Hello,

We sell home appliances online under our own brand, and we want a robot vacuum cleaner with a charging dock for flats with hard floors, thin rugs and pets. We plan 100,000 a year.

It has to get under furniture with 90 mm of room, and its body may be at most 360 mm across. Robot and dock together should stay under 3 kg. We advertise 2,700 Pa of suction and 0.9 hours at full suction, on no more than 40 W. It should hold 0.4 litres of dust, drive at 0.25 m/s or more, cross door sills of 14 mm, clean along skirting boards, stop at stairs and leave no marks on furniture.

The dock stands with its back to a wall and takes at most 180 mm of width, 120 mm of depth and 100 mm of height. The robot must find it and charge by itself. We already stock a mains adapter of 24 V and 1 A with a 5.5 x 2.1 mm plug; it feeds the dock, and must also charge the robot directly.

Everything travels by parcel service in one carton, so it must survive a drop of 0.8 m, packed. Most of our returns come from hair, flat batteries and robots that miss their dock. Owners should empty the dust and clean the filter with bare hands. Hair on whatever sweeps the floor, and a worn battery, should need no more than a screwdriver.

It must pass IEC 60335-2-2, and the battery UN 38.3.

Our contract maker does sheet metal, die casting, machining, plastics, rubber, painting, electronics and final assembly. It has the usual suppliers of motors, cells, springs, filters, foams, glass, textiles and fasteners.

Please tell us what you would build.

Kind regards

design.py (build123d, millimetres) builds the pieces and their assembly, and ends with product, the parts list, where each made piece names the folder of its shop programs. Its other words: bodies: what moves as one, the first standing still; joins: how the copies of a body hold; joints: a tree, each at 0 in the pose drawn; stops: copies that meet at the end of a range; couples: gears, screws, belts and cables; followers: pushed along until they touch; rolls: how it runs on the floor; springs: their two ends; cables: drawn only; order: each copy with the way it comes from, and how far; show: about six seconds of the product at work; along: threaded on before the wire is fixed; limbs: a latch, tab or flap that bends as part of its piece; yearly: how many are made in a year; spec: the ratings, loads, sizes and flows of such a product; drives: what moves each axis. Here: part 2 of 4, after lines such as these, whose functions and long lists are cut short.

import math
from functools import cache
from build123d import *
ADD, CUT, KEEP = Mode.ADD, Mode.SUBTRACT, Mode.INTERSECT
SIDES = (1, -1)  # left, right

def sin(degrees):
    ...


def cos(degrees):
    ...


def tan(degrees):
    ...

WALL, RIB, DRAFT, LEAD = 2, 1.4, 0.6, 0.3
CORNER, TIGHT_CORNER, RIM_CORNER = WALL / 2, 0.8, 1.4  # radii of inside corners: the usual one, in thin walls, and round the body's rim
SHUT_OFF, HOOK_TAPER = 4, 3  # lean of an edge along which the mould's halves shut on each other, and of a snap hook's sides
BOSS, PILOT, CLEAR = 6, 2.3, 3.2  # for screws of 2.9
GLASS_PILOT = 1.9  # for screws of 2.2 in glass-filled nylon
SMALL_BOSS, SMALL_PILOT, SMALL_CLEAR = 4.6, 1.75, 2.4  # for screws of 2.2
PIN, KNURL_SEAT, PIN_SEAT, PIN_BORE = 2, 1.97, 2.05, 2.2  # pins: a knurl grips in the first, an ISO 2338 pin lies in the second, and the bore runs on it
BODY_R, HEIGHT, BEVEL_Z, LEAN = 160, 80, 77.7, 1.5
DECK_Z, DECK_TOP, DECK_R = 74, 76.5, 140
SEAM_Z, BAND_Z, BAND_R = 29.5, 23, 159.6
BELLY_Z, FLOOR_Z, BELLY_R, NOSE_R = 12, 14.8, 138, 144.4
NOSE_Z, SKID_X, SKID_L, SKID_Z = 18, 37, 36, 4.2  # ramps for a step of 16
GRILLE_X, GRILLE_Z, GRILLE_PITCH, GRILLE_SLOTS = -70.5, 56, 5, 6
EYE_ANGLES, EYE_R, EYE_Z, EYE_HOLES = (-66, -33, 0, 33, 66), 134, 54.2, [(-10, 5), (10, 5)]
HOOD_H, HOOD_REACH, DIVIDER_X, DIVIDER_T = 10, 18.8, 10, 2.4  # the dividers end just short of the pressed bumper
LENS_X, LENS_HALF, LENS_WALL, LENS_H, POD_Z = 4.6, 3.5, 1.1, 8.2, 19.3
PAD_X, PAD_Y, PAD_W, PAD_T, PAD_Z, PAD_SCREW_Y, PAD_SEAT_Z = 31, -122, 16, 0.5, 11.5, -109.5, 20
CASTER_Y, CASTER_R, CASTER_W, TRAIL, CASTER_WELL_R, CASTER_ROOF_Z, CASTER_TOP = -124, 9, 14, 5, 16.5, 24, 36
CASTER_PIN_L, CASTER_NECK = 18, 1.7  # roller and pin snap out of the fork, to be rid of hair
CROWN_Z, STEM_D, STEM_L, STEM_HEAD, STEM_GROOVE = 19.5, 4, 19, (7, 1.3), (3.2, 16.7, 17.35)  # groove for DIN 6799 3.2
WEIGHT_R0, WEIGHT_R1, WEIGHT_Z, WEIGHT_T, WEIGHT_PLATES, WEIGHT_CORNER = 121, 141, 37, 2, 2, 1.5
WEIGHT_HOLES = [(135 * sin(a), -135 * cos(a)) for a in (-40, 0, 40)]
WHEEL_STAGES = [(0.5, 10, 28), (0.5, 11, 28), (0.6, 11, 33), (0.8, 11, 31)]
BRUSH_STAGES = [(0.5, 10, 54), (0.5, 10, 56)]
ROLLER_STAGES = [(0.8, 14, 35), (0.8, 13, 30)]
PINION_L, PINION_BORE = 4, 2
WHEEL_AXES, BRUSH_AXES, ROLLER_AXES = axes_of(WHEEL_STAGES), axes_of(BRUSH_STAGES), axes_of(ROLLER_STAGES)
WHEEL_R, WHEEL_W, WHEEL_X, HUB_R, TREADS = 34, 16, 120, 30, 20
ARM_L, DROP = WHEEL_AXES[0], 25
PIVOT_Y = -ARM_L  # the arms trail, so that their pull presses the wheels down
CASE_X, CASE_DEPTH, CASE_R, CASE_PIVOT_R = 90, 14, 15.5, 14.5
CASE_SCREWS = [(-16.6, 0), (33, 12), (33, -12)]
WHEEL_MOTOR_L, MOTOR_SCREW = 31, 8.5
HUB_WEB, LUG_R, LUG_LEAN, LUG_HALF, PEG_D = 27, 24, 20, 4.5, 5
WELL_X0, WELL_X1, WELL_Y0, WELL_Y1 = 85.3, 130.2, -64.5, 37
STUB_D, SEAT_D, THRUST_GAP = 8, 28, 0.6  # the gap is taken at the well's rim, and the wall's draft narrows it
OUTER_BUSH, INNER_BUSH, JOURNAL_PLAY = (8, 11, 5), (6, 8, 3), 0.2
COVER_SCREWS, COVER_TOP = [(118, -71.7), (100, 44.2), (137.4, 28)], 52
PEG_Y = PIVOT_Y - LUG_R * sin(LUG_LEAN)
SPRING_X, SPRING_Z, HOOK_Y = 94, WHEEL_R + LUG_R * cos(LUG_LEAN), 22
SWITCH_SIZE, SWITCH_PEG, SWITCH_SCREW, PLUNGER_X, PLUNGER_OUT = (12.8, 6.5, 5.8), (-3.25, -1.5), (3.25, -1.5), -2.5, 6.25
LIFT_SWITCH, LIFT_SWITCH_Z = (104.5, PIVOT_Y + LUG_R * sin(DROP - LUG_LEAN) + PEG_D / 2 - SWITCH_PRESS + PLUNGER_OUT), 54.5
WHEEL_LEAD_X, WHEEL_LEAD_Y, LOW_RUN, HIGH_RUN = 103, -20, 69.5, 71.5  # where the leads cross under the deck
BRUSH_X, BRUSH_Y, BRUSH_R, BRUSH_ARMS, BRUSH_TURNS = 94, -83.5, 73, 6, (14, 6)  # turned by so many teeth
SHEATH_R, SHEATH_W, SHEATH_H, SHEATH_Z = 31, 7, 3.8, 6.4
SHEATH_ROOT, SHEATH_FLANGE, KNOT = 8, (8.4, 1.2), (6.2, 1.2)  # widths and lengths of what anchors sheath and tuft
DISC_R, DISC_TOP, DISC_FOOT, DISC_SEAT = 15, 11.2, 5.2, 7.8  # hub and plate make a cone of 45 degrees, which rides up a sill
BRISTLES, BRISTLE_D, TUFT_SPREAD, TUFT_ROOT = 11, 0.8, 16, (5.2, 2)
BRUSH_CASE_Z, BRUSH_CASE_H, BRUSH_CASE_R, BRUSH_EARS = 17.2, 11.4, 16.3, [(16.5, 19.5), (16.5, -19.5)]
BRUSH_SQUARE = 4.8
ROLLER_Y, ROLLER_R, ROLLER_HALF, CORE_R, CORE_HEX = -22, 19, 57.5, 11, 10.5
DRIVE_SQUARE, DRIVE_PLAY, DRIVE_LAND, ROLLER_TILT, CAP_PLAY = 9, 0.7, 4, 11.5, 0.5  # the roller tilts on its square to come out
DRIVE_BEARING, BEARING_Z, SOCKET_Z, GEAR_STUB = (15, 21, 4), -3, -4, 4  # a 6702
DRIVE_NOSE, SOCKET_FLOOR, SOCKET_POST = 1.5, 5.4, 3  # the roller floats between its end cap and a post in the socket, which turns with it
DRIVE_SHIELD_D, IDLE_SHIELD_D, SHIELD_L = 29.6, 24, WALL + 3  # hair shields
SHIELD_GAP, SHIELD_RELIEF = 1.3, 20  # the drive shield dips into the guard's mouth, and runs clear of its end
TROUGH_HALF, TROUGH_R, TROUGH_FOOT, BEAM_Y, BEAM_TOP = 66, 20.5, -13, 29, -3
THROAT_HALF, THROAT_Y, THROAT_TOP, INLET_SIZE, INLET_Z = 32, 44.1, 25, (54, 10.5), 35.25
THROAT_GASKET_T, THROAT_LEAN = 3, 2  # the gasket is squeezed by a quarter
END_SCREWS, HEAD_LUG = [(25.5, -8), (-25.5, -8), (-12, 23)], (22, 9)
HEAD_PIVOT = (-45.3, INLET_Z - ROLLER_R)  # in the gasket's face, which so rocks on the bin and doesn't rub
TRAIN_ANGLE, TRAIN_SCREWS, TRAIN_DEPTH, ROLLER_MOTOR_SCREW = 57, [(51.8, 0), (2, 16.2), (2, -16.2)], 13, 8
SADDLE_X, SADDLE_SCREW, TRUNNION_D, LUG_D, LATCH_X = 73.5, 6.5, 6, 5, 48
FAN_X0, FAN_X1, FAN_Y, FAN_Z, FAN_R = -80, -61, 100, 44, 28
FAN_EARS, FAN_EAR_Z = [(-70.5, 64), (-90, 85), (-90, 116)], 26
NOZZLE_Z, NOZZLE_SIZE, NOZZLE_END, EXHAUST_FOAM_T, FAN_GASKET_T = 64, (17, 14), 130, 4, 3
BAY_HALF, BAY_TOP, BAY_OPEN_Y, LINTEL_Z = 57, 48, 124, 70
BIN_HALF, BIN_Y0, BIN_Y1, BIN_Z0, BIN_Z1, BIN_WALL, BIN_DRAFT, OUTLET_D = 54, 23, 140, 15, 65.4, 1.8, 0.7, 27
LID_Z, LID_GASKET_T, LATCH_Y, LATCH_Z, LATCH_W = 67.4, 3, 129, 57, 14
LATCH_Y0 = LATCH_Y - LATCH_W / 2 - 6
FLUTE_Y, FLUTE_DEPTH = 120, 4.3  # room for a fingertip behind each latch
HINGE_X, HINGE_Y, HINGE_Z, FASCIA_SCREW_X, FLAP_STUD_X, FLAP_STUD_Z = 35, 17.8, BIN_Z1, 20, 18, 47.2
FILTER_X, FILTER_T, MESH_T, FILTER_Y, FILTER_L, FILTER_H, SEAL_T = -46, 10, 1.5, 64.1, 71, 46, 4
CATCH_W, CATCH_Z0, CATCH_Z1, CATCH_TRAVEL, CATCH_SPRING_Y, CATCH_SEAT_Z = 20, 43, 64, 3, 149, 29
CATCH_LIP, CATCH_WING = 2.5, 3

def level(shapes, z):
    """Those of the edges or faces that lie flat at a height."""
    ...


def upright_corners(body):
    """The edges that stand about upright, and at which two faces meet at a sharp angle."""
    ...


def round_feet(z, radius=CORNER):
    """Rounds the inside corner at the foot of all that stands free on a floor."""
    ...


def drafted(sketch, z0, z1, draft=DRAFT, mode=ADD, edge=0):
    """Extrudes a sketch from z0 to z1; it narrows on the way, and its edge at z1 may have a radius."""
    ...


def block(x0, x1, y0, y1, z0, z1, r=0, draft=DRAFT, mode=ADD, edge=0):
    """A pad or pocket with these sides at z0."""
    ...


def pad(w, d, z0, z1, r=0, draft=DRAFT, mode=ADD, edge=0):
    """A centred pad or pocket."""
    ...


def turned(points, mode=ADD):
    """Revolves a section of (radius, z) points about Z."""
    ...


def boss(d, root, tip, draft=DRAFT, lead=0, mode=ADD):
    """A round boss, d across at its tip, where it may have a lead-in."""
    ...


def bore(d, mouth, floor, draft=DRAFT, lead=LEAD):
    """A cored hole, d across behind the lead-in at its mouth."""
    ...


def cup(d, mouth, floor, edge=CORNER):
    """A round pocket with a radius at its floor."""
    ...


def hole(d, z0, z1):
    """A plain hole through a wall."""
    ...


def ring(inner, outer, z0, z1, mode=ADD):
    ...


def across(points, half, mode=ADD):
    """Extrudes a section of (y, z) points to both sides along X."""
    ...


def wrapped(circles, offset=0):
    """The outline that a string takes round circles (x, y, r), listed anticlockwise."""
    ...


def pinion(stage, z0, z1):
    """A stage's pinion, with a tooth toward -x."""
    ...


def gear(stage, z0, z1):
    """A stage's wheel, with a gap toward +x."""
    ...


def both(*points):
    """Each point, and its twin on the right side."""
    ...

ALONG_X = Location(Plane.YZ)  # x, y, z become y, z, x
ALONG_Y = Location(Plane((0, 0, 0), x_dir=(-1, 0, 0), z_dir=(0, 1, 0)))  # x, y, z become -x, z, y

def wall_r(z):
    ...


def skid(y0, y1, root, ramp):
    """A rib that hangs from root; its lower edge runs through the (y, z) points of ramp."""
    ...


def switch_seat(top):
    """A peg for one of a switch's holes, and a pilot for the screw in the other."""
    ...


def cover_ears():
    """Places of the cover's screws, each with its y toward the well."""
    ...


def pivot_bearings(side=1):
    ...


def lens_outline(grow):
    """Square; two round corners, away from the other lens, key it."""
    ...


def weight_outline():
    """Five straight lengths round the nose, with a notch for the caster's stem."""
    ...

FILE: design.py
def make_counterweight():
    with BuildPart() as part:
        with BuildSketch() as outline:
            Polygon(*weight_outline(), align=None)
            fillet(outline.vertices(), WEIGHT_CORNER)
            with Locations(*WEIGHT_HOLES):
                Circle(CLEAR / 2, mode=CUT)
        extrude(amount=WEIGHT_T)
    return part.part


def make_cliff_lens():
    """A cup whose floor is a prism of 20 degrees: the two axes cross at the floor."""
    inner = LENS_HALF - LENS_WALL
    with BuildPart() as part:
        drafted(lens_outline(0), LENS_H, 0)
        with BuildPart(mode=CUT):
            drafted(lens_outline(-LENS_WALL), LENS_H, 0)
            split(bisect_by=Plane(Pos(Z=1 + inner * tan(20)) * Rot(Y=-20)), keep=Keep.TOP)
    return part.part


def make_eye_hood():
    """It stands on an eye board and screens the diodes from the receivers, and from their own image in the window."""
    under = HOOD_H - 1.6
    with BuildPart() as part:
        block(-13.6, 13.6, -HOOD_REACH, EYE_HOLES[0][1] + 3.2, under, HOOD_H, 3, 0)
        block(-6.5, 6.5, 0, 12, under, HOOD_H, 1, 0, CUT)  # room for the plug
        with Locations(*both((DIVIDER_X, 0))):
            block(-DIVIDER_T / 2, DIVIDER_T / 2, -HOOD_REACH + 0.1, EYE_HOLES[0][1] - 2, under, 0)
        with Locations(*EYE_HOLES):
            boss(5.4, under, 0)
            bore(SMALL_CLEAR + 0.2, 0, HOOD_H)
    return part.part


def bent_strip(points, t, width, radius):
    """A strip whose middle runs through (y, z) points, with an inner bend radius."""
    with BuildSketch(Plane.YZ) as section:
        with BuildLine():
            FilletPolyline(*points, radius=radius + t / 2)
        trace(line_width=t)
    add(extrude(section.sketch, width / 2, both=True, mode=Mode.PRIVATE))


PAD_BEND_R, CONTACT_BEND_R = 0.5, 1.6
PAD_LINE = [(y, z + PAD_T / 2) for y, z in ((PAD_SCREW_Y - PAD_Y + 4, PAD_SEAT_Z), ((PAD_W - PAD_T) / 2, PAD_SEAT_Z), ((PAD_W - PAD_T) / 2, PAD_Z), ((PAD_T - PAD_W) / 2, PAD_Z), ((PAD_T - PAD_W) / 2, PAD_Z + 5))]


def make_charging_pad():
    with BuildPart() as part:
        bent_strip(PAD_LINE, PAD_T, PAD_W, PAD_BEND_R)
        with Locations((0, PAD_SCREW_Y - PAD_Y)):
            hole(SMALL_CLEAR, PAD_SEAT_Z - 1, PAD_SEAT_Z + 1)
    return part.part


# ---------------------------------------------------------------- caster

def make_caster_fork():
    cheek = CASTER_W / 2 + 0.3
    with BuildPart() as part:
        with BuildSketch(Plane.YZ):
            add(wrapped([(-TRAIL, CASTER_R, 3.5), (-1.5, CROWN_Z + 4, 9.5)]))
        extrude(amount=cheek + 3, both=True)
        pad(2 * cheek + 5.4, 40, CROWN_Z, 0, mode=KEEP)
        pad(2 * cheek + 0.3, 40, 4, CROWN_Z, mode=CUT)
        boss(2 * CASTER_WELL_R - 2, CROWN_Z, CROWN_Z + WALL, 0)
        near, far = CASTER_R - TRAIL + 0.7, CASTER_WELL_R - 1.1
        add(skid(near, far, CROWN_Z, [(near, 4.5), (near + 0.5, 4.5), (far, NOSE_Z - 1.5)]))  # it takes a step over from the nose, and leads the roller up
        boss(9, CROWN_Z, CASTER_ROOF_Z - 0.8)
        bore(STEM_D - 0.05, CROWN_Z, CASTER_ROOF_Z, 0)
        with Locations((0, -TRAIL, CASTER_R)):  # blind seats, with a neck and a lead-in below
            across([(-CASTER_NECK / 2, 0), (-CASTER_NECK / 2, -1.2), (-1.6, -4), (1.6, -4), (CASTER_NECK / 2, -1.2), (CASTER_NECK / 2, 0)], CASTER_PIN_L / 2 + 0.1, CUT)
            with Locations(ALONG_X):
                hole(PIN_SEAT, -CASTER_PIN_L / 2 - 0.1, CASTER_PIN_L / 2 + 0.1)
    return part.part


def make_caster_roller():
    half = CASTER_W / 2
    with BuildPart() as part:
        with BuildSketch(Plane.XZ):
            with BuildLine():
                ThreePointArc((CASTER_R - 2, -half), (CASTER_R, 0), (CASTER_R - 2, half))
                Polyline((CASTER_R - 2, half), (0, half), (0, -half), (CASTER_R - 2, -half))
            make_face()
        revolve(axis=Axis.Z)
        for way in SIDES:
            turned([(2.7, way * half), (5.6, way * half), (5.4, way), (2.9, way)], CUT)
        bore(PIN_BORE, half, -half, 0)
    return part.part


def make_caster_stem():  # the knurl under its head is drawn plain
    with BuildPart() as part:
        boss(STEM_HEAD[0], 0, -STEM_HEAD[1], 0, LEAD)
        boss(STEM_D, 0, STEM_L, 0, LEAD)
        ring(STEM_GROOVE[0], STEM_D + 1, *STEM_GROOVE[1:], CUT)
    return part.part


# ---------------------------------------------------------------- wheel modules

CASE_OUTLINE = [(0, 0, CASE_R), (ARM_L, 0, CASE_PIVOT_R)]
GEAR_Z0, GEAR_Z1, CASE_BACK = 1.4, CASE_DEPTH - 1.4, CASE_DEPTH + WALL


def make_gear_case():
    journal = WELL_X1 - 0.2 - CASE_X
    with BuildPart() as part:
        drafted(wrapped(CASE_OUTLINE), 0, CASE_BACK)
        boss(14.5, CASE_BACK, CASE_DEPTH + 6.2)  # seat of the outer bush
        round_feet(CASE_BACK, TIGHT_CORNER)
        with Locations((ARM_L, 0)):  # two ribs take the side thrust
            pad(3.4, SEAT_D + 3, 0, WELL_X1 - THRUST_GAP - CASE_X)
        drafted(wrapped(CASE_OUTLINE, -1.7), 0, CASE_DEPTH, mode=CUT, edge=TIGHT_CORNER)
        with Locations(*CASE_SCREWS[1:]):
            boss(SMALL_BOSS, CASE_DEPTH, 0)
        with Locations(CASE_SCREWS[0]):
            boss(SMALL_BOSS, 0, CASE_BACK)
        with Locations(*CASE_SCREWS):
            bore(GLASS_PILOT, 0, 10)
        with Locations((ARM_L, 0)):  # the motor's seat is also the outer pivot
            boss(SEAT_D, CASE_BACK, journal + 3, lead=LEAD)
            cup(25.2, journal + 3, CASE_BACK, TIGHT_CORNER)
            hole(6.6, CASE_DEPTH, CASE_BACK)
            with Locations((0, MOTOR_SCREW), (0, -MOTOR_SCREW)):
                hole(CLEAR, CASE_DEPTH, CASE_BACK)
        with Locations(*[(x, 0) for x in WHEEL_AXES[1:-1]]):
            boss(4.5, CASE_DEPTH, GEAR_Z1 + 0.2)
            bore(PIN_SEAT, GEAR_Z1 + 0.2, CASE_DEPTH + 1, 0)
        bore(11.3, CASE_DEPTH, CASE_DEPTH + 2)
        hole(OUTER_BUSH[1] - 0.04, CASE_DEPTH + 2, CASE_DEPTH + 5)
        hole(9, CASE_DEPTH + 5, CASE_DEPTH + 6.2)
    return part.part


def make_left_gear_lid():
    shoulder, lug = WELL_X0 + 0.2 - CASE_X, Pos(ARM_L, 0) * Rot(Z=LUG_LEAN)
    with BuildPart() as part:
        drafted(wrapped(CASE_OUTLINE, -1.9), 0, 0.8, 0)  # spigot in the case
        drafted(wrapped(CASE_OUTLINE, -3.1), 0, 0.8, 0, CUT)
        with Locations(*CASE_SCREWS[1:]):
            hole(SMALL_BOSS + 0.6, 0, 0.8)
        with BuildSketch() as plate:
            add(wrapped(CASE_OUTLINE))
            with Locations(CASE_SCREWS[0]):
                Circle(3)
            with Locations(lug * Pos(0, -LUG_R / 2)):  # lug for the spring, the stop and the lift switch
                SlotCenterToCenter(LUG_R, 2 * LUG_HALF, rotation=90)
        drafted(plate.sketch, 0, -WALL, 0)
        with Locations(lug * Pos(0, -LUG_R)):
            boss(PEG_D, 0, 14, lead=LEAD)
            bore(2.2, -WALL, 10, lead=0)
        with Locations((ARM_L, 0)):
            boss(12, -WALL, shoulder)
            boss(STUB_D, shoulder, shoulder - 3, 0, LEAD)
            bore(4.5, shoulder - 3, -WALL, lead=0)
        with Locations(*[(x, 0) for x in WHEEL_AXES[1:-1]]):
            boss(4.5, 0, GEAR_Z0 - 0.2)
            bore(PIN_SEAT, GEAR_Z0 - 0.2, -1.1, 0)
        boss(11, 0, 2)  # seat of the inner bush
        bore(INNER_BUSH[1] - 0.04, 2, -1, 0)
        with Locations(*CASE_SCREWS):
            hole(SMALL_CLEAR, -WALL, 0)
    return part.part


def make_right_gear_lid():
    with BuildPart() as part:
        add(mirror(make_left_gear_lid(), Plane.XZ, mode=Mode.PRIVATE))
    return part.part


def cluster(stages, k, wheel, small, z0, z1):
    """The wheel of one stage with the pinion of the next, on a hub that runs on a pin."""
    with BuildPart() as part:
        gear(stages[k], *wheel)
        pinion(stages[k + 1], *small)
        boss(4, z0, z1, 0)
        bore(PIN_BORE, z1, z0, 0)
    return part.part


def make_first_gear():
    return cluster(WHEEL_STAGES, 0, (9.6, 12.4), (5.4, 9.6), GEAR_Z0, GEAR_Z1)


def make_second_gear():
    return cluster(WHEEL_STAGES, 1, (5.7, 9.2), (1.6, 5.7), GEAR_Z0, GEAR_Z1)


def make_third_gear():
    return cluster(WHEEL_STAGES, 2, (1.6, 5.3), (5.3, 12.4), GEAR_Z0, GEAR_Z1)


JOURNAL_END = -0.3  # 0.7 short of the lid, which leaves room for the gate's stub


def make_axle_gear():
    with BuildPart() as part:
        gear(WHEEL_STAGES[3], 5.8, 12.2)
        bore(18, 5.8, 7.8, lead=0)
        bore(18, 12.2, 10.2, lead=0)
        boss(8, 7.8, 2.2)
        boss(INNER_BUSH[0] - JOURNAL_PLAY, 2.2, JOURNAL_END, 0, LEAD)
        boss(10, 10.2, CASE_DEPTH - 0.2)
        boss(OUTER_BUSH[0] - JOURNAL_PLAY, CASE_DEPTH - 0.2, HUB_WEB - 6, 0)
        pad(5.5, 5.5, HUB_WEB - 6, HUB_WEB, 0.5)
        bore(PILOT, HUB_WEB, HUB_WEB - 9)
        bore(3.6, JOURNAL_END, HUB_WEB - 11, lead=0)
    return part.part


def make_motor_pinion():
    with BuildPart() as part:
        pinion(WHEEL_STAGES[0], 0, PINION_L)
        hole(PINION_BORE, 0, PINION_L)
    return part.part


HUB_Z0, HUB_Z1, HUB_KEYS = WHEEL_X - WHEEL_W / 2 - CASE_X, WHEEL_X + WHEEL_W / 2 - CASE_X, 6


def hub_rim():
    """The hub's outside, with the keys that the tyre is moulded over."""
    with BuildPart() as part:
        for tip in (HUB_Z0, HUB_Z1):
            boss(2 * HUB_R - 2 * abs(tip - HUB_WEB) * tan(DRAFT), HUB_WEB, tip)
            with PolarLocations(HUB_R, HUB_KEYS):
                pad(2, 3, HUB_WEB, tip)
    return part.part


def make_wheel_hub():
    with BuildPart() as part:
        add(hub_rim())
        cup(2 * HUB_R - 4, HUB_Z0, HUB_WEB)
        cup(2 * HUB_R - 4, HUB_Z1, HUB_WEB + WALL)
        boss(11.6, HUB_WEB + WALL, HUB_Z1 - 2)
        round_feet(HUB_WEB + WALL, TIGHT_CORNER)
        with PolarLocations(17, HUB_KEYS):
            pad(23, RIB, HUB_WEB + WALL, HUB_Z1 - 2)
        bore(8.6, HUB_Z1 - 2, HUB_WEB + WALL)
        boss(19, HUB_WEB, CASE_BACK + 1)  # skirt over the bush's seat, against hair
        cup(16, CASE_BACK + 1, HUB_WEB, TIGHT_CORNER)
        boss(10.5, HUB_WEB, HUB_WEB - 6)
        round_feet(HUB_WEB, TIGHT_CORNER)
        pad(5.6, 5.6, HUB_WEB - 6, HUB_WEB, 0.5, mode=CUT)
        hole(CLEAR, HUB_WEB, HUB_WEB + WALL)
    return part.part


def make_tyre():
    middle = (HUB_Z0 + HUB_Z1) / 2
    with BuildPart() as part:
        turned([(0, HUB_Z0), (WHEEL_R - 1, HUB_Z0), (WHEEL_R, HUB_Z0 + 1), (WHEEL_R, HUB_Z1 - 1), (WHEEL_R - 1, HUB_Z1), (0, HUB_Z1)])
        add(hub_rim(), mode=CUT)
        for side, turn in ((HUB_Z0, 0), (HUB_Z1, 180 / TREADS)):
            with PolarLocations(WHEEL_R, TREADS, turn):
                pad(3, 3.2, side, middle, mode=CUT)
    return part.part


STOP_Y = PIVOT_Y + (LUG_HALF + (COVER_TOP - WHEEL_R) * sin(DROP - LUG_LEAN)) / cos(DROP - LUG_LEAN)


def wheel_arch(inset):
    with BuildPart() as part:
        block(WHEEL_X - 12 + inset, WELL_X1 + WALL - inset, -50, 50, WHEEL_R, DECK_Z)
        with Locations(ALONG_X * Pos(0, WHEEL_R)):
            boss(2 * (WHEEL_R + 4 - inset), WELL_X0, WELL_X1 + 5, 0, mode=KEEP)
        fillet(part.edges().filter_by(GeomType.ELLIPSE), CORNER + WALL - inset)
    return part.part

def make_left_wheel_cover():
    with BuildPart() as part:
        block(WELL_X0 - WALL, WELL_X1 + WALL, WELL_Y0 - WALL, WELL_Y1 + WALL, WHEEL_R, COVER_TOP, 3.5, edge=CORNER + WALL)
        add(wheel_arch(0))
        with Locations(*cover_ears()):
            boss(8.4, WHEEL_R, WHEEL_R + WALL, 0)
            block(-4.4, 4.4, 0, 6, WHEEL_R, WHEEL_R + WALL, draft=0)
            with Locations(*both((3.6, 0))):  # gussets
                block(-0.8, 0.8, 0, 6.5, WHEEL_R + WALL, WHEEL_R + 13)
            hole(CLEAR, WHEEL_R, WHEEL_R + WALL)
        block(WELL_X0, WELL_X1, WELL_Y0, WELL_Y1, WHEEL_R, COVER_TOP - WALL, 1.5, mode=CUT, edge=CORNER)
        add(wheel_arch(WALL), mode=CUT)
        pivot_bearings()
        block(CASE_X - WALL, CASE_X + 10, -1.5, 1.5, COVER_TOP - WALL, WHEEL_R + CASE_R + 0.02)  # the arm bears here under the robot's weight
        with Locations((SPRING_X, HOOK_Y)):  # finger for the spring's hook, over a window
            block(-1, 3.6, -2, 2, COVER_TOP - 3, COVER_TOP, draft=0, mode=CUT)
            block(-4.5, -1, -2.2, 6, COVER_TOP, SPRING_Z + 1.5)
            block(-2, 3, -1.5, 1.5, SPRING_Z - 1.5, SPRING_Z + 1.5, draft=0)
            block(1.4, 3, -1.5, 1.5, SPRING_Z + 1.5, SPRING_Z + 2.3, draft=0)
        block(CASE_X - 3, CASE_X + 1, PEG_Y, STOP_Y, COVER_TOP - 3, COVER_TOP, draft=0, mode=CUT)
        block(CASE_X - 3, CASE_X + 15.5, PEG_Y - 5.5, PEG_Y + 5.5, COVER_TOP - 3, COVER_TOP, draft=0, mode=CUT)
        with Locations(Pos(*LIFT_SWITCH) * Rot(Z=180)):
            block(-6, 6, -2.5, -0.5, COVER_TOP, LIFT_SWITCH_Z)
            with Locations(SWITCH_SCREW):
                boss(SMALL_BOSS, COVER_TOP, LIFT_SWITCH_Z)
                boss(SMALL_BOSS, COVER_TOP - WALL, COVER_TOP - WALL - 0.8)
            switch_seat(LIFT_SWITCH_Z)
        with Locations(Pos(WHEEL_LEAD_X, WHEEL_LEAD_Y) * Rot(Z=90)):  # fork for the motor's lead, which the deck shuts
            pad(6.2, WALL, COVER_TOP, DECK_Z - 0.5)
            pad(2.9, 4, DECK_Z, HIGH_RUN - 1.5, mode=CUT)
    return part.part


def make_right_wheel_cover():
    with BuildPart() as part:
        add(mirror(make_left_wheel_cover(), Plane.YZ, mode=Mode.PRIVATE))
    return part.part


# ---------------------------------------------------------------- side brushes

BRUSH_OUTLINE = [(0, 0, BRUSH_CASE_R), (BRUSH_AXES[0], 0, BRUSH_CASE_R)]
BRUSH_NECK, BRUSH_LID_TOP = BELLY_Z + 0.3 - BRUSH_CASE_Z, BRUSH_CASE_H + WALL


def brush_flange():
    with BuildSketch() as outline:
        add(wrapped(BRUSH_OUTLINE))
        with Locations((BRUSH_EARS[0][0], 0)):
            SlotCenterToCenter(2 * BRUSH_EARS[0][1], 6, rotation=90)
        with Locations(*BRUSH_EARS):
            Circle(SMALL_CLEAR / 2, mode=CUT)
    return outline.sketch


def make_brush_case():
    with BuildPart() as part:
        drafted(wrapped(BRUSH_OUTLINE), BRUSH_CASE_H - WALL, 0)
        chamfer(part.edges().group_by(Axis.Z)[0], WALL + 0.3)  # it clears the slope of the nose
        drafted(brush_flange(), BRUSH_CASE_H - WALL, BRUSH_CASE_H, 0)
        drafted(wrapped(BRUSH_OUTLINE, -1.5), BRUSH_CASE_H, WALL, mode=CUT)
        chamfer(part.edges().filter_by_position(Axis.Z, WALL - 0.1, WALL + 0.1), 1)
        boss(11, 0, BRUSH_NECK, lead=LEAD)
        boss(10, WALL, 3)
        bore(7.25, 3, BRUSH_NECK)
        with Locations((BRUSH_AXES[1], 0)):
            boss(4.5, WALL, 3)
            boss(4.5, 0, -1)
            bore(PIN_SEAT, 3, 0.2, 0)
    return part.part


def make_brush_lid():
    under = BRUSH_CASE_H - 1.2
    with BuildPart() as part:
        drafted(wrapped(BRUSH_OUTLINE, -1.7), BRUSH_CASE_H, BRUSH_CASE_H - 1, 0)
        drafted(wrapped(BRUSH_OUTLINE, -2.9), BRUSH_CASE_H, BRUSH_CASE_H - 1, 0, CUT)
        drafted(brush_flange(), BRUSH_CASE_H, BRUSH_LID_TOP, 0)
        boss(7, BRUSH_CASE_H, under)
        bore(4.2, under, BRUSH_CASE_H + 1, 0)
        with Locations((BRUSH_AXES[1], 0)):
            boss(4.5, BRUSH_CASE_H, under)
            bore(PIN_SEAT, under, BRUSH_CASE_H + 1, 0)
        with Locations((BRUSH_AXES[0], 0)):
            hole(6.6, BRUSH_CASE_H, BRUSH_LID_TOP)
            with Locations((0, MOTOR_SCREW), (0, -MOTOR_SCREW)):
                hole(2.7, BRUSH_CASE_H, BRUSH_LID_TOP)
    return part.part


def make_brush_cluster():
    return cluster(BRUSH_STAGES, 0, (7, 9.8), (3.4, 7), 3.2, 10)


def make_brush_gear():
    shoulder, end = DISC_TOP - BRUSH_CASE_Z, DISC_SEAT + 0.6 - BRUSH_CASE_Z  # the square ends short of the plate, for the gate's stub
    with BuildPart() as part:
        gear(BRUSH_STAGES[1], 3.2, 6.6)
        ring(9, 23, 5.2, 6.6, CUT)
        boss(4, 6.6, BRUSH_CASE_H + 0.8, 0, LEAD)
        boss(6.85, 3.2, shoulder)
        pad(BRUSH_SQUARE, BRUSH_SQUARE, shoulder, end, 0.5, 0)
        bore(SMALL_PILOT, end, end + 9)
        bore(2, BRUSH_CASE_H + 0.8, end + 10.5, lead=0)
    return part.part


def make_felt_washer():
    with BuildPart() as part:
        ring(7, 13, 0, 1)
    return part.part


TUFT_Z = SHEATH_Z + (SHEATH_H - TUFT_ROOT[1]) / 2
SHEATH = Pos(SHEATH_ROOT, 0, SHEATH_Z + SHEATH_H / 2) * ALONG_X


def disc(z0, z1):
    turned([(0, z0), *[(DISC_R - DISC_TOP + z, z) for z in (z0, z1)], (0, z1)])


def make_brush_hub():
    with BuildPart() as part:
        disc(SHEATH_Z, DISC_TOP)
        with PolarLocations(SHEATH_ROOT, BRUSH_ARMS):  # seats of knot, flange and sheath
            for x0, x1, width in ((-KNOT[1], 0, KNOT[0]), (0, SHEATH_FLANGE[1], SHEATH_FLANGE[0]), (0, DISC_R, SHEATH_W)):
                block(x0, x1, -width / 2, width / 2, SHEATH_Z, SHEATH_Z + SHEATH_H, draft=0, mode=CUT)
        pad(BRUSH_SQUARE + 0.1, BRUSH_SQUARE + 0.1, SHEATH_Z, DISC_TOP, 0.5, 0, CUT)
        bore(7.6, SHEATH_Z, DISC_SEAT, 0)
        with PolarLocations(5.7, 3, 30):
            bore(1.7, SHEATH_Z, SHEATH_Z + 1.8, 0)
    return part.part


def make_brush_plate():
    with BuildPart() as part:
        disc(DISC_FOOT, SHEATH_Z)
        boss(7.4, SHEATH_Z, DISC_SEAT, 0, LEAD)
        with PolarLocations(5.7, 3, 30):
            boss(1.6, SHEATH_Z, SHEATH_Z + 1.5, 0, LEAD)
        bore(5, DISC_FOOT, DISC_SEAT - 1.2, 0, 0)
        hole(SMALL_CLEAR, DISC_FOOT, DISC_SEAT)
    return part.part


def make_brush_sheath():
    """A soft arm, along z, that folds back at a sill."""
    length = SHEATH_R - SHEATH_ROOT
    with BuildPart() as part:
        pad(SHEATH_FLANGE[0], SHEATH_H, 0, SHEATH_FLANGE[1], draft=0)
        pad(SHEATH_W, SHEATH_H, SHEATH_FLANGE[1], length, 0.6, 0.5)
        pad(*TUFT_ROOT, 0, length, draft=0, mode=CUT)
    return part.part


def make_tuft():
    with BuildPart() as part:
        with Locations(SHEATH):
            pad(*TUFT_ROOT, 0, SHEATH_R - SHEATH_ROOT, draft=0)
            pad(KNOT[0], TUFT_ROOT[1] + 1, 0, -KNOT[1], draft=0)  # the fused end
        for k in range(BRISTLES):
            share, row = k / (BRISTLES - 1) - 0.5, k % 2
            y0, y1, z0, z1 = share * (TUFT_ROOT[0] - BRISTLE_D - 0.1), share * TUFT_SPREAD, TUFT_Z + 0.5 + row, 0.45 + 0.4 * row
            with BuildLine() as path:
                Bezier((SHEATH_R - 0.3, y0, z0), (SHEATH_R + 4, y0, z0), (SHEATH_R + 12, 0.45 * y1, z1 + 1), (BRUSH_R - 18, 0.65 * y1, z1), (math.sqrt(BRUSH_R**2 - y1**2), y1, z1))
            with BuildSketch(Plane(path.line @ 0, z_dir=(1, 0, 0))):
                Circle(BRISTLE_D / 2)
            sweep(path=path.line)
    return part.part


# ---------------------------------------------------------------- cleaning head

def throat_y(z, inset=0):
    return THROAT_Y - inset - (z - TROUGH_FOOT) * tan(THROAT_LEAN)


def throat(inset):
    with BuildPart() as part:
        block(inset - THROAT_HALF, THROAT_HALF - inset, inset - WALL, THROAT_Y + 1, TROUGH_FOOT, THROAT_TOP - inset)
        across([*[(throat_y(z, inset), z) for z in (TROUGH_FOOT - 1, THROAT_TOP + 1)], (-5, THROAT_TOP + 1), (-5, TROUGH_FOOT - 1)], THROAT_HALF + 1, KEEP)
        if inset:
            fillet(edges() - level(edges(), TROUGH_FOOT), CORNER)
    return part.part


def trough_room():
    with BuildPart() as part:
        with BuildSketch(Plane.YZ):
            add(wrapped([(0, 0, TROUGH_R), (0, -40, TROUGH_R + 0.5)]))
        extrude(amount=TROUGH_HALF + 1, both=True)
        add(throat(WALL))
    return part.part


def make_roller_trough():
    with BuildPart() as part:
        with BuildSketch(Plane.YZ):
            add(wrapped([(0, 0, TROUGH_R + WALL), (0, -40, TROUGH_R + WALL + 0.5)]))
            Polygon((-BEAM_Y, TROUGH_FOOT), (BEAM_Y, TROUGH_FOOT), (BEAM_Y - 0.15, BEAM_TOP), (0.15 - BEAM_Y, BEAM_TOP), align=None)
            with Locations((0, TROUGH_FOOT)):
                Rectangle(100, 100, align=(Align.CENTER, Align.MAX), mode=CUT)
            fillet(vertices().filter_by(lambda corner: abs(corner.Y - BEAM_TOP) < 0.01 and abs(corner.X) < BEAM_Y - 1), CORNER)
        extrude(amount=TROUGH_HALF, both=True)
        y, z = -END_SCREWS[2][0], END_SCREWS[2][1]
        with Locations(*both((TROUGH_HALF - 5, y))):
            pad(10, SMALL_BOSS + 0.4, z - 8, z + 2.4)
        add(throat(0))
        add(trough_room(), mode=CUT)
        with Locations((0, 0.3 - END_SCREWS[0][0] - 0.2)):
            pad(2 * TROUGH_HALF - 20, 3.4, TROUGH_FOOT, BEAM_TOP - WALL, 1.4, mode=CUT, edge=CORNER)
        with Locations(*both((44.5, END_SCREWS[0][0]))):
            pad(23, 3.4, TROUGH_FOOT, BEAM_TOP - WALL, 1.4, mode=CUT, edge=CORNER)
        with Locations(ALONG_Y * Pos(0, INLET_Z - ROLLER_R)):
            pad(*INLET_SIZE, THROAT_Y - 7, THROAT_Y + 1, 2, 0, CUT)
        with Locations(*[ALONG_X * Pos(-x, y) for x, y in END_SCREWS]):
            for side in SIDES:
                bore(SMALL_PILOT, side * TROUGH_HALF, side * (TROUGH_HALF - 8))
    return part.part


TRAIN = Rot(Z=TRAIN_ANGLE)
TRAIN_OUTLINE = [(0, 0, 14.6), (ROLLER_AXES[1], 0, 16.7), (ROLLER_AXES[0], 0, 14), (ROLLER_AXES[1], 0, 16.7)]


def on_train(x):
    return x * cos(TRAIN_ANGLE), x * sin(TRAIN_ANGLE)


def trunnion(d, root, way):
    boss(d + 3, root, root + way * 3.5)
    boss(d, root + way * 3.5, root + way * 7.5, lead=LEAD)
    bore(d - 2.8, root + way * 7.5, root, lead=0)


def make_drive_plate():
    with BuildPart() as part:
        pad(200, 200, 0, WALL)
        with Locations(TRAIN):
            drafted(wrapped(TRAIN_OUTLINE), WALL, TRAIN_DEPTH)
        round_feet(WALL, TIGHT_CORNER)
        drafted(wrapped([(*END_SCREWS[1], 5), (0, 0, 14.8), (*END_SCREWS[0], 5), (*on_train(ROLLER_AXES[0]), 17.5), (*HEAD_PIVOT, 5)]), 0, TRAIN_DEPTH, 1, KEEP)
        _, outer, width = DRIVE_BEARING
        boss(outer + 3.6, 0, BEARING_Z - 1.2)  # seat of the bearing
        round_feet(0)
        with Locations(TRAIN):
            with Locations(*TRAIN_SCREWS):
                boss(SMALL_BOSS, WALL, TRAIN_DEPTH)
                bore(SMALL_PILOT, TRAIN_DEPTH, 4)
            drafted(wrapped(TRAIN_OUTLINE, -1.6), TRAIN_DEPTH, WALL, mode=CUT, edge=TIGHT_CORNER)
            with Locations((ROLLER_AXES[1], 0)):
                boss(5, WALL, 3)
                boss(5, 0, -1.2)
                bore(PIN_SEAT, 3, 0, 0)
            with Locations((ROLLER_AXES[0], 0)):
                hole(10.2, 0, WALL)
                with Locations((0, ROLLER_MOTOR_SCREW), (0, -ROLLER_MOTOR_SCREW)):
                    hole(2.7, 0, WALL)
        bore(outer + 0.3, WALL, BEARING_Z)
        with PolarLocations(outer / 2 + 0.15, 12):  # crush ribs
            pad(0.48, 1.5, BEARING_Z, BEARING_Z + width)
        hole(outer - 2, BEARING_Z, BEARING_Z - 1.2)
        with Locations(HEAD_PIVOT):
            trunnion(TRUNNION_D, WALL, 1)
        with Locations(*END_SCREWS):
            hole(SMALL_CLEAR, 0, WALL)
    return part.part


def make_drive_cover():
    with BuildPart() as part:
        drafted(wrapped(TRAIN_OUTLINE, -1.8), TRAIN_DEPTH, TRAIN_DEPTH - 0.8, 0)
        drafted(wrapped(TRAIN_OUTLINE, -3), TRAIN_DEPTH, TRAIN_DEPTH - 0.8, 0, CUT)
        with BuildSketch() as plate:
            add(wrapped(TRAIN_OUTLINE))
            with Locations(*TRAIN_SCREWS):
                Circle(2.8)
                Circle(SMALL_CLEAR / 2, mode=CUT)
        drafted(plate.sketch, TRAIN_DEPTH, TRAIN_DEPTH + 1.6, 0)
        for x, d, floor in ((ROLLER_AXES[1], PIN_SEAT, 1.1), (0, GEAR_STUB, 1.6)):  # the cluster's pin, and the roller gear's second bearing, with room for its gate's stub
            with Locations((x, 0)):
                boss(d + 3, TRAIN_DEPTH, TRAIN_DEPTH - 1.2)
                boss(d + 3, TRAIN_DEPTH + 1.6, TRAIN_DEPTH + floor + 1.1)
                bore(d, TRAIN_DEPTH - 1.2, TRAIN_DEPTH + floor, 0)
    return part.part


def cap_outline(r):
    with BuildSketch() as outline:
        Circle(r)
        Rectangle(2 * r, -TROUGH_FOOT, align=(Align.CENTER, Align.MAX))
    return outline.sketch


def make_idle_plate():
    with BuildPart() as part:
        drafted(wrapped([(*END_SCREWS[1], 5), (*END_SCREWS[0], 5), (*HEAD_LUG, 5), (0, 0, TROUGH_R + 2.5), (*END_SCREWS[2], 4), (*HEAD_PIVOT, 5)]), 0, -WALL, 0)
        drafted(cap_outline(6.1), 0, -WALL, 0, CUT)
        with Locations(HEAD_PIVOT):
            trunnion(TRUNNION_D, -WALL, -1)
        with Locations(HEAD_LUG):
            trunnion(LUG_D, -WALL, -1)
        with Locations(*END_SCREWS):
            hole(SMALL_CLEAR, 0, -WALL)
    return part.part


def make_end_cap():
    with BuildPart() as part:
        drafted(cap_outline(9), CAP_PLAY, CAP_PLAY + WALL, 0)
        drafted(cap_outline(6), CAP_PLAY, -WALL - 0.4, 0)
        block(-4, 4, TROUGH_FOOT + 1.8, -5.5, -WALL - 0.4, CAP_PLAY, 1, 0, CUT)
        bore(6.9, CAP_PLAY + WALL, CAP_PLAY - 1, 0)  # seat for a 683 bearing
        hole(5.4, CAP_PLAY - 1, -WALL - 0.4)
    return part.part


def make_roller_pinion():
    with BuildPart() as part:
        pinion(ROLLER_STAGES[0], 7.7, 11.7)
        boss(5.5, 7.7, 4.5, 0)
        bore(2.25, 4.5, 11.7, 0)
    return part.part


def make_roller_cluster():
    return cluster(ROLLER_STAGES, 0, (7.8, 11.4), (3.4, 7.8), 3.2, 11.6)


def make_roller_gear():
    inner, _, width = DRIVE_BEARING
    with BuildPart() as part:
        gear(ROLLER_STAGES[1], 3.4, 7.4)
        boss(inner + 1.6, 3.4, BEARING_Z + width, 0)
        boss(inner + 0.08, BEARING_Z + width, SOCKET_Z, 0, LEAD)
        pad(DRIVE_SQUARE + DRIVE_PLAY, DRIVE_SQUARE + DRIVE_PLAY, SOCKET_Z, SOCKET_FLOOR, 1.2, mode=CUT)
        boss(SOCKET_POST, SOCKET_FLOOR, SOCKET_Z + DRIVE_LAND + DRIVE_NOSE + CAP_PLAY, lead=LEAD)
        boss(GEAR_STUB - 0.15, 7.4, TRAIN_DEPTH + 0.9, 0, LEAD)
    return part.part


SLOT_NECK, SLOT_HEAD, SLOT_R0, SLOT_R1 = 1.6, 3.6, 7.4, 9.2


def blade_outline(reach, play):
    """A blade along x, with the T that holds it in the core."""
    neck, head, r0, r1 = SLOT_NECK / 2 - play, SLOT_HEAD / 2 - play, SLOT_R0 + play, SLOT_R1 - play
    return [(r0, -head), (r1, -head), (r1, -neck), (reach, -neck), (reach, neck), (r1, neck), (r1, head), (r0, head)]


def make_roller_core():
    with BuildPart() as part:
        with BuildSketch():
            Circle(CORE_R)
            RegularPolygon(CORE_HEX / 2, 6, major_radius=False, mode=CUT)
            with PolarLocations(0, 4):
                Polygon(*blade_outline(CORE_R + 1, 0), align=None, mode=CUT)
        extrude(amount=ROLLER_HALF, both=True)
    return part.part


def make_roller_blade():
    with BuildPart() as part:
        with BuildSketch():
            Polygon(*blade_outline(ROLLER_R + 0.2, 0.1), align=None)
        extrude(amount=ROLLER_HALF - 0.1, both=True)
    return part.part


def make_bristle_strip():
    with BuildPart() as part:
        with BuildSketch():
            Polygon(*blade_outline(CORE_R + 0.5, 0.1), align=None)
        extrude(amount=ROLLER_HALF - 0.1, both=True)
        with Locations(ALONG_X):
            with GridLocations(0, 4.5, 1, 25):
                pad(2.2, 3.6, ROLLER_R + 0.5, CORE_R + 0.4, draft=4)
    return part.part


def roller_plug(shield):
    """Flange, hair shield and the hexagon that is bonded into the core, which lies toward -z."""
    boss(shield, 0, SHIELD_L)
    cup(shield - 3.6, SHIELD_L, WALL)
    with BuildSketch() as hexagon:
        RegularPolygon(CORE_HEX / 2 - 0.05, 6, major_radius=False)
    drafted(hexagon.sketch, 0, -7.5)


def make_drive_plug():
    land = TROUGH_HALF - ROLLER_HALF + SOCKET_Z + DRIVE_LAND
    with BuildPart() as part:
        roller_plug(DRIVE_SHIELD_D)
        pad(DRIVE_SQUARE + 0.1, DRIVE_SQUARE + 0.1, WALL, land, 1.5)
        round_feet(WALL)
        pad(DRIVE_SQUARE - 0.1, DRIVE_SQUARE - 0.1, land, land + DRIVE_NOSE, 1.4, 25)
        bore(5.8, -7.5, land - 0.5, lead=0)
    return part.part


def make_idle_plug():
    end = TROUGH_HALF - ROLLER_HALF - WALL - CAP_PLAY
    with BuildPart() as part:
        roller_plug(IDLE_SHIELD_D)
        boss(6, WALL, end - 0.6)
        boss(4.4, end - 0.6, end, 0)
        bore(3, end, end - 6.9)
        bore(6.5, -7.5, -2.8, lead=0)
    return part.part


BARB_TOP, HOOK_W, HOOK_WINDOW, HOOK_ROOT = BEAM_TOP + 0.62, 8, BEAM_Y - 1.4, BEAM_Y + 0.3


def latch():
    """A hook of the guard, looking toward -y over the trough's beam; its barb lets go at 45 degrees."""
    foot, y = TROUGH_FOOT, BEAM_Y + 0.15
    with BuildPart() as part:
        across([(HOOK_ROOT, foot), (y + 1.5, foot), (y + 1.3, BEAM_TOP + 3), (y + 0.2, BEAM_TOP + 3), (y - 0.9, BARB_TOP + 0.4), (y - 0.9, BARB_TOP), (y, BARB_TOP - 0.9)], 6)
        pad(HOOK_W, 100, foot, 5, draft=HOOK_TAPER, mode=KEEP)
    return part.part


def ramp(inset):
    """The throat's floor, from the mouth up to the bin's inlet."""
    foot, top = TROUGH_FOOT - WALL, INLET_Z - INLET_SIZE[1] / 2 - ROLLER_R - 2.5 * inset
    back = [(throat_y(z, WALL + 0.4 + inset), z) for z in (top, foot)]
    with BuildPart() as part:
        across([(17 + 2.5 * inset, foot), (17 + 2.5 * inset, TROUGH_FOOT), (back[0][0] - 1, top), *back], THROAT_HALF)
        block(WALL + 0.3 + inset - THROAT_HALF, THROAT_HALF - WALL - 0.3 - inset, 0, THROAT_Y, foot, top + 1, mode=KEEP)
    return part.part


# The guard's section: a skid of 45 degrees in front, whose lip runs close to the well's kerb, and a shield under the gap at the back
GUARD = [(y - BEAM_Y, z + TROUGH_FOOT) for y, z in ((0, -WALL), (-4.7, 2.7), (-5.3, 7.5), (-3.8, 7.5), (-3.3, 3.3), (-0.2, 0.2), (-0.2, 0), (2 * BEAM_Y + 5, 0), (2 * BEAM_Y + 5, -0.5), (2 * BEAM_Y + 3.5, -WALL))]


def make_brush_guard():
    foot, latches = TROUGH_FOOT - WALL, [Pos(side * LATCH_X, 0) * Rot(Z=turn) for side in SIDES for turn in (0, 180)]
    with BuildPart() as part:
        across(GUARD, TROUGH_HALF - 0.2)
        pad(2 * TROUGH_HALF - 0.4, 4 * BEAM_Y, foot, 0, mode=KEEP)
        block(-THROAT_HALF, THROAT_HALF, 0, THROAT_Y, foot, TROUGH_FOOT, draft=0)
        pad(2 * ROLLER_HALF + 10, 32, foot, TROUGH_FOOT, 2, 0, CUT)  # mouth
        block(-ROLLER_HALF - SHIELD_L - SHIELD_GAP, -ROLLER_HALF, -SHIELD_RELIEF / 2, SHIELD_RELIEF / 2, foot, TROUGH_FOOT, 2, 0, CUT)
        add(ramp(0))
        add(ramp(1.6), mode=CUT)
        with BuildPart():  # fin in the ramp's hollow, by which two fingers pull the guard off
            block(-1.1, 1.1, 0, THROAT_Y, THROAT_TOP / 2, foot)
            add(ramp(0), mode=KEEP)
        with Locations(*latches):
            add(latch())
            block(-HOOK_W / 2 - 0.4, HOOK_W / 2 + 0.4, HOOK_WINDOW, HOOK_ROOT, foot, TROUGH_FOOT + 0.4, draft=0, mode=CUT)  # window under the barb
    return part.part


SQUEEGEE = [(16.2, -15), (20.8, -15), (20.8, -16), (17.8, -16), (19.1, -19), (18.3, -19), (16.2, -16)]


def make_squeegee():
    with BuildPart() as part:
        across(SQUEEGEE, ROLLER_HALF + 3)
    return part.part


def make_pivot_cap():
    with BuildPart() as part:
        with BuildSketch():
            Rectangle(3.4, 2 * SADDLE_SCREW)
            with Locations((0, SADDLE_SCREW), (0, -SADDLE_SCREW)):
                Circle(2.6)
                Circle(SMALL_CLEAR / 2, mode=CUT)
        extrude(amount=WALL)
    return part.part


def make_throat_gasket():
    with BuildPart() as part:
        pad(INLET_SIZE[0] + 8.4, INLET_SIZE[1] + 8.4, 0, THROAT_GASKET_T, 3, 0)
        pad(*INLET_SIZE, 0, THROAT_GASKET_T, 2, 0, CUT)
    return part.part


# ---------------------------------------------------------------- fan, ducts and bin

DUCT_L, DUCT_D, DUCT_FLANGE, EXHAUST_SIZE = 5.2, 38, 1.6, (22, 35)


def make_fan_case():
    """About the impeller's axis, which is z; x points back and y up."""
    width, up, (nozzle_w, nozzle_h) = FAN_X1 - FAN_X0, NOZZLE_Z - FAN_Z, NOZZLE_SIZE
    with BuildPart() as part:
        for inset, mode in ((0, ADD), (1.2, CUT)):
            with Locations((-1, 1)):
                boss(2 * (FAN_R - inset), inset, width - inset, 0, mode=mode)
            block(0, NOZZLE_END - FAN_Y, up - nozzle_h / 2 + inset, up + nozzle_h / 2 - inset, (width - nozzle_w) / 2 + inset, (width + nozzle_w) / 2 - inset, draft=0, mode=mode)
            if not inset:
                for x, y in FAN_EARS:
                    with Locations(Pos(y - FAN_Y, FAN_EAR_Z - FAN_Z, x - FAN_X0) * Rot(X=-90)):
                        if x > FAN_X0:
                            block(0, 20, -6, 6, -1, 1, draft=0)
                        else:
                            block(-6, 6, -11, 0, -1, 1, draft=0)
                        boss(12, -1, 1, 0)
                        hole(7, -1, 1)
        boss(30, width, width + 2.6, 0)
        hole(OUTLET_D, width - 2, width + 3)
        boss(24, 0, -3.5, 0, 1)  # the motor with its driver
        boss(18, 1, 7, 0)
        hole(3.1, -2, 7)
    return part.part


def make_impeller():
    top = FAN_X1 - FAN_X0 - 1.8
    with BuildPart() as part:
        turned([(0, -1.8), (1.5, -1.8), (1.5, 7.4), (9.6, 7.4), (9.6, 2), (23.5, 2), (23.5, 3), (10.6, 3), (10.6, 8.4), (0, 10.5)])
        ring(OUTLET_D, 47, top - 1, top)
        with PolarLocations(17.5, 9):
            with Locations(Rot(Z=50)):
                pad(13, 0.9, 3, top - 1, draft=0)
    return part.part


def make_fan_duct():
    with BuildPart() as part:
        boss(33, DUCT_L, 0)
        boss(DUCT_D, DUCT_L - DUCT_FLANGE, DUCT_L, 0)
        bore(30.1, 0, 2.7, 0)
        bore(OUTLET_D, DUCT_L, 2.7, 0, 0.6)
        with PolarLocations(0, 2, 45, 180):  # finger guard
            pad(OUTLET_D + 2, 1.2, 3, DUCT_L, draft=0)
    return part.part


def make_fan_gasket():
    with BuildPart() as part:
        ring(OUTLET_D + 1, DUCT_D, 0, FAN_GASKET_T)
    return part.part


EXHAUST = Pos(GRILLE_X, NOZZLE_END, GRILLE_Z) * ALONG_Y
EXHAUST_TURN, EXHAUST_R = 27, wall_r(GRILLE_Z) - WALL - EXHAUST_FOAM_T + 1
EXHAUST_MOUTH = Rot(Z=EXHAUST_TURN) * Pos(0, EXHAUST_R, GRILLE_Z) * Rot(X=LEAN) * ALONG_Y


def make_exhaust_duct():
    """z points back from the fan's nozzle; the mouth lies square to the housing's wall."""
    (w, h), up = EXHAUST_SIZE, NOZZLE_Z - GRILLE_Z
    with BuildPart() as part:
        pad(w + 0.4, h + 0.4, 20, -WALL, 2)
        pad(w - 2.6, h - 2.6, 20, 0, 1, mode=CUT)
        with Locations((0, up)):
            pad(NOZZLE_SIZE[0] + 0.1, NOZZLE_SIZE[1] + 0.1, -WALL, 0, draft=0, mode=CUT)
        split(bisect_by=Plane(EXHAUST.inverse() * EXHAUST_MOUTH), keep=Keep.BOTTOM)
    return part.part


def make_exhaust_foam():  # open-celled; it is squeezed between the duct and the grille
    with BuildPart() as part:
        pad(25, EXHAUST_SIZE[1], 0, EXHAUST_FOAM_T, 1, 0)
    return part.part


def bin_lean(z):
    """How far the bin's walls stand in from its rim."""
    return (BIN_Z1 - z) * tan(BIN_DRAFT)


def flutes(grow, mode):
    """Steps in the bin's rear corners, under the latches."""
    for side in SIDES:
        block(side * (BIN_HALF - FLUTE_DEPTH - bin_lean(BIN_Z0) - grow), side * (BIN_HALF + 5), FLUTE_Y - grow, BIN_Y1 + 5, BIN_Z0, LATCH_Z + grow, 1 + grow, BIN_DRAFT, mode)


def make_bin_body():
    floor, inner, wall_y = BIN_Z0 + BIN_WALL, FILTER_X + FILTER_T + MESH_T + 0.2, FILTER_Y - SEAL_T + 1.45
    with BuildPart() as part:
        block(-BIN_HALF, BIN_HALF, BIN_Y0, BIN_Y1, BIN_Z1, BIN_Z0, 4, BIN_DRAFT, edge=CORNER + BIN_WALL)
        block(-BIN_HALF - 0.8, BIN_HALF + 0.8, LATCH_Y0, LATCH_Y + LATCH_W / 2, BIN_Z1, LATCH_Z)  # lugs for the lid's latches
        flutes(0, CUT)
        with BuildSketch(Plane.YZ, mode=Mode.PRIVATE) as ear:
            with Locations((HINGE_Y, HINGE_Z)):
                Circle(2.8)
                Rectangle(BIN_Y0 + 1 - HINGE_Y, 2.8, align=(Align.MIN, Align.MAX))
        with Locations(*both((HINGE_X - 4.5, 0), (HINGE_X + 4.5, 0))):
            add(extrude(ear.sketch, 1.5, both=True, mode=Mode.PRIVATE))
        with BuildPart(mode=CUT) as room:
            block(BIN_WALL - BIN_HALF, BIN_HALF - BIN_WALL, BIN_Y0 + BIN_WALL, BIN_Y1 - BIN_WALL, BIN_Z1, floor, 2.2, BIN_DRAFT)
            flutes(BIN_WALL, CUT)
            block(-BIN_HALF, inner + 3.6, wall_y - 2.4, wall_y, floor, BIN_Z1, 1.1, mode=CUT)  # wall of the clean chamber
            fillet(upright_corners(room.part), CORNER + 0.2)
            fillet(level(room.edges(), floor), CORNER)
        for y0, y1 in ((wall_y - 1.5, FILTER_Y + 2.5), (FILTER_Y + FILTER_L - 2.5, BIN_Y1 - 0.8)):  # the filter's guides and seats
            with Locations((FILTER_X - 1.3, 0), (inner + 1.1, 0)):
                block(-1.1, 1.1, y0, y1, floor, BIN_Z1 - 1.2)
            block(inner - 3, inner + 1, y0, y1 - 0.01, floor, BIN_Z1 - FILTER_H, draft=0)
        roots = upright_corners(part.part)  # on the filter's side the guides stay sharp
        fillet([roots.sort_by_distance((x, y, FAN_Z))[0] for x, y in ((FILTER_X - 2.2, wall_y), (inner + 2, BIN_Y1 - BIN_WALL))], CORNER)
        with Locations(ALONG_Y):
            with Locations((0, INLET_Z)):
                pad(*INLET_SIZE, BIN_Y0 - 1, BIN_Y0 + 4, 2, 0, CUT)
            with Locations(*both((FLAP_STUD_X, FLAP_STUD_Z))):
                hole(2.5, BIN_Y0 - 1, BIN_Y0 + 4)
            with Locations(*both((FASCIA_SCREW_X, INLET_Z))):
                hole(SMALL_CLEAR, BIN_Y1 - 4, BIN_Y1 + 1)
        with Locations(ALONG_X):
            with Locations((FAN_Y, FAN_Z)):
                hole(OUTLET_D, -BIN_HALF - 1, 4 - BIN_HALF)
            with Locations((HINGE_Y, HINGE_Z)):
                hole(KNURL_SEAT, -BIN_HALF, BIN_HALF)
    return part.part


LATCH_WINDOW, LATCH_ROOT, LATCH_OUT, LATCH_PLAY = BIN_HALF - 0.5, BIN_HALF + 1.15, BIN_HALF + 2.55, 0.2
LID_LATCHES = [Pos(0, LATCH_Y) * Rot(Z=-90 * side) for side in SIDES]

def lid_latch():
    """A hook under the lid's edge, which a finger bends out toward +y."""
    barb, hook, end = BIN_HALF + 0.1, LATCH_Z - LATCH_PLAY, LATCH_Z - 3.5
    with BuildPart() as part:
        across([(LATCH_ROOT, LID_Z), (LATCH_OUT, LID_Z), (LATCH_OUT - 0.25, end), (LATCH_ROOT + 0.1, end), (barb, hook - 0.6), (barb, hook), (LATCH_ROOT - 0.15, hook)], LATCH_W)
        pad(LATCH_W, 200, LID_Z, end - 1, draft=HOOK_TAPER, mode=KEEP)
    return part.part


def make_bin_lid():
    top = LID_Z + WALL
    with BuildPart() as part:
        block(-BIN_HALF, BIN_HALF, BIN_Y0, BIN_Y1 - 0.3, LID_Z, top, 4, 0)
        with BuildSketch(Plane.XY.offset(LID_Z)):  # their slanted ends lead them through the bay's mouth
            edge = [(BIN_HALF, LATCH_Y0 - 6), (LATCH_OUT, LATCH_Y0), (LATCH_OUT, LATCH_Y + LATCH_W / 2 + 1), (BIN_HALF, BIN_Y1 - 0.3)]
            Polygon(*edge, *[(-x, y) for x, y in edge[::-1]], align=None)
        extrude(amount=WALL)
        with Locations(*both((BIN_HALF + 1.1, LATCH_Y0 + 2))):  # pads that set the gasket's squeeze
            pad(2, 3, LID_Z, BIN_Z1, draft=0)
        with Locations(*LID_LATCHES):
            add(lid_latch())
            block(-LATCH_W / 2 - 0.4, LATCH_W / 2 + 0.4, LATCH_WINDOW, LATCH_ROOT, LID_Z, top, draft=0, mode=CUT)  # window over the barb
        with Locations(*both((HINGE_X, 0))):
            block(-2.8, 2.8, HINGE_Y - 2.3, BIN_Y0 + 1, LID_Z, top, draft=0)
            block(-2.8, 2.8, HINGE_Y - 2.3, HINGE_Y + 2.3, LID_Z, HINGE_Z - 2.3)
        with Locations(ALONG_X * Pos(HINGE_Y, HINGE_Z)):
            hole(PIN_BORE, -BIN_HALF, BIN_HALF)
    return part.part


def make_lid_gasket():
    """It seals on the bin's rim, on the wall of the clean chamber and on the filter's top."""
    length = BIN_Y1 - BIN_Y0 - 0.4
    with BuildPart() as part:
        pad(2 * BIN_HALF, length, 0, LID_GASKET_T, 4, 0)
        block(FILTER_X + FILTER_T + 6, BIN_HALF - 5, 5 - length / 2, length / 2 - 5, 0, LID_GASKET_T, 3, 0, CUT)
    return part.part


FLAP_END = INLET_Z - INLET_SIZE[1] / 2 - 2 - FLAP_STUD_Z


def make_bin_flap():
    """Hangs inside the inlet on two barbed studs; z points out of the bin."""
    with BuildPart() as part:
        block(-INLET_SIZE[0] / 2 - 2, INLET_SIZE[0] / 2 + 2, FLAP_END, 3, -0.8, 0, 2, 0)
        with Locations(*both((FLAP_STUD_X, 0))):
            turned([(0, 0), (1.3, 0), (1.3, BIN_WALL), (1.75, BIN_WALL), (1, BIN_WALL + 1.2), (0, BIN_WALL + 1.2)])
    return part.part


def fascia_body(inset):
    with BuildPart() as part:
        turned([(0, BELLY_Z + 1.1 * inset), (BELLY_R, BELLY_Z + 1.1 * inset), (BAND_R - inset, BAND_Z + 0.6 * inset), (wall_r(SEAM_Z) - inset, SEAM_Z), (wall_r(HEIGHT) - inset, HEIGHT), (0, HEIGHT)])
        with Locations(ALONG_Y):
            block(inset + 0.4 - BAY_HALF, BAY_HALF - 0.4 - inset, BIN_Z0 + inset, LINTEL_Z - 0.3 - inset, BIN_Y1 - 2 - inset, 170, mode=KEEP)
        if inset:
            fillet(level(part.edges(), BAND_Z + 0.6 * inset), WALL)
            fillet(part.edges().filter_by(lambda edge: edge.center().Z > SEAM_Z and min(end.Y for end in edge.vertices()) > BIN_Y1), CORNER)
    return part.part


def catch_slot(top, grow=0, mode=ADD):
    """The slot for the catch's barb, along z; it narrows toward the back."""
    y0, y1 = BIN_Y1 - 1, BODY_R - WALL + 0.2 + grow
    half = CATCH_W / 2 + 0.2 + (y1 - y0) * tan(SHUT_OFF) + grow
    block(-half, half, CATCH_Z1, top, y0, y1, draft=SHUT_OFF, mode=mode)


def make_bin_fascia():
    back = BODY_R - 0.5
    with BuildPart() as part:
        add(fascia_body(0))
        add(fascia_body(WALL), mode=CUT)
        with Locations(ALONG_Y):
            with Locations(*both((FASCIA_SCREW_X, INLET_Z))):
                boss(SMALL_BOSS, back - 1, BIN_Y1 - 2)
            fillet(part.edges(Select.NEW), CORNER)
            block(-4.6, 4.6, CATCH_SEAT_Z - 1.8, CATCH_Z0 - CATCH_TRAVEL - 1, back, BIN_Y1 + 1)  # channel for the spring
            fillet(part.edges(Select.NEW), TIGHT_CORNER)
            block(-2.9, 2.9, CATCH_SEAT_Z - 0.1, CATCH_Z0, BIN_Y1, CATCH_SPRING_Y + 2.7, mode=CUT)
            block(-2.7, 2.7, CATCH_SEAT_Z + 0.1, CATCH_Z0, CATCH_SPRING_Y + 2.7, back - 1, mode=CUT)
            block(-CATCH_W / 2 - 0.2, CATCH_W / 2 + 0.2, CATCH_Z0 - CATCH_TRAVEL, CATCH_Z1, back - 4, back + 4, draft=0, mode=CUT)
            catch_slot(LINTEL_Z + 4, mode=CUT)
        across([(BIN_Y1 - bin_lean(0), 0), (BIN_Y1 - bin_lean(HEIGHT), HEIGHT), (100, HEIGHT), (100, 0)], 100, CUT)
        with Locations(*[ALONG_Y * Pos(*p) for p in both((FASCIA_SCREW_X, INLET_Z))]):
            bore(SMALL_PILOT, BIN_Y1 - 0.6, BIN_Y1 + 13)
    return part.part


def make_bin_catch():
    """The thumb presses the lower ledge and hooks behind its lip; the barb wedges behind the housing's wall at 10 degrees, which takes up the tolerances."""
    y0, y1, face, top = BIN_Y1 + 0.3, BODY_R - WALL - 0.1, BODY_R + 0.4, LINTEL_Z + CATCH_TRAVEL - 0.6
    ledge, wing = CATCH_Z0 + WALL, CATCH_W / 2 + CATCH_WING
    with BuildPart() as part:
        with BuildSketch(mode=Mode.PRIVATE) as section:
            Polygon((y0, CATCH_Z0), (face, CATCH_Z0), (face, ledge + CATCH_LIP), (face - WALL, ledge + CATCH_LIP), (face - WALL, ledge), (y0 + WALL, ledge), (y0 + WALL, CATCH_Z1 - WALL), (face, CATCH_Z1 - WALL), (face, CATCH_Z1),
                    (y1, CATCH_Z1), (y1, LINTEL_Z), (y1 - 0.4, top), (y1 - 1.2, top), (y1 - 4, top - 3), (y1 - 4, CATCH_Z1), (y0, CATCH_Z1), align=None)
        with Locations(ALONG_X):
            for side in SIDES:
                drafted(section.sketch, 0, side * CATCH_W / 2)
                block(y0, math.sqrt((wall_r(ledge) - WALL) ** 2 - wing**2) - 0.1, CATCH_Z0, ledge, 0, side * wing)  # wings behind the fascia's wall keep it upright
        with Locations((0, CATCH_SPRING_Y)):
            boss(3.6, CATCH_Z0 + 1, CATCH_Z0 - 3, 0, LEAD)
    return part.part
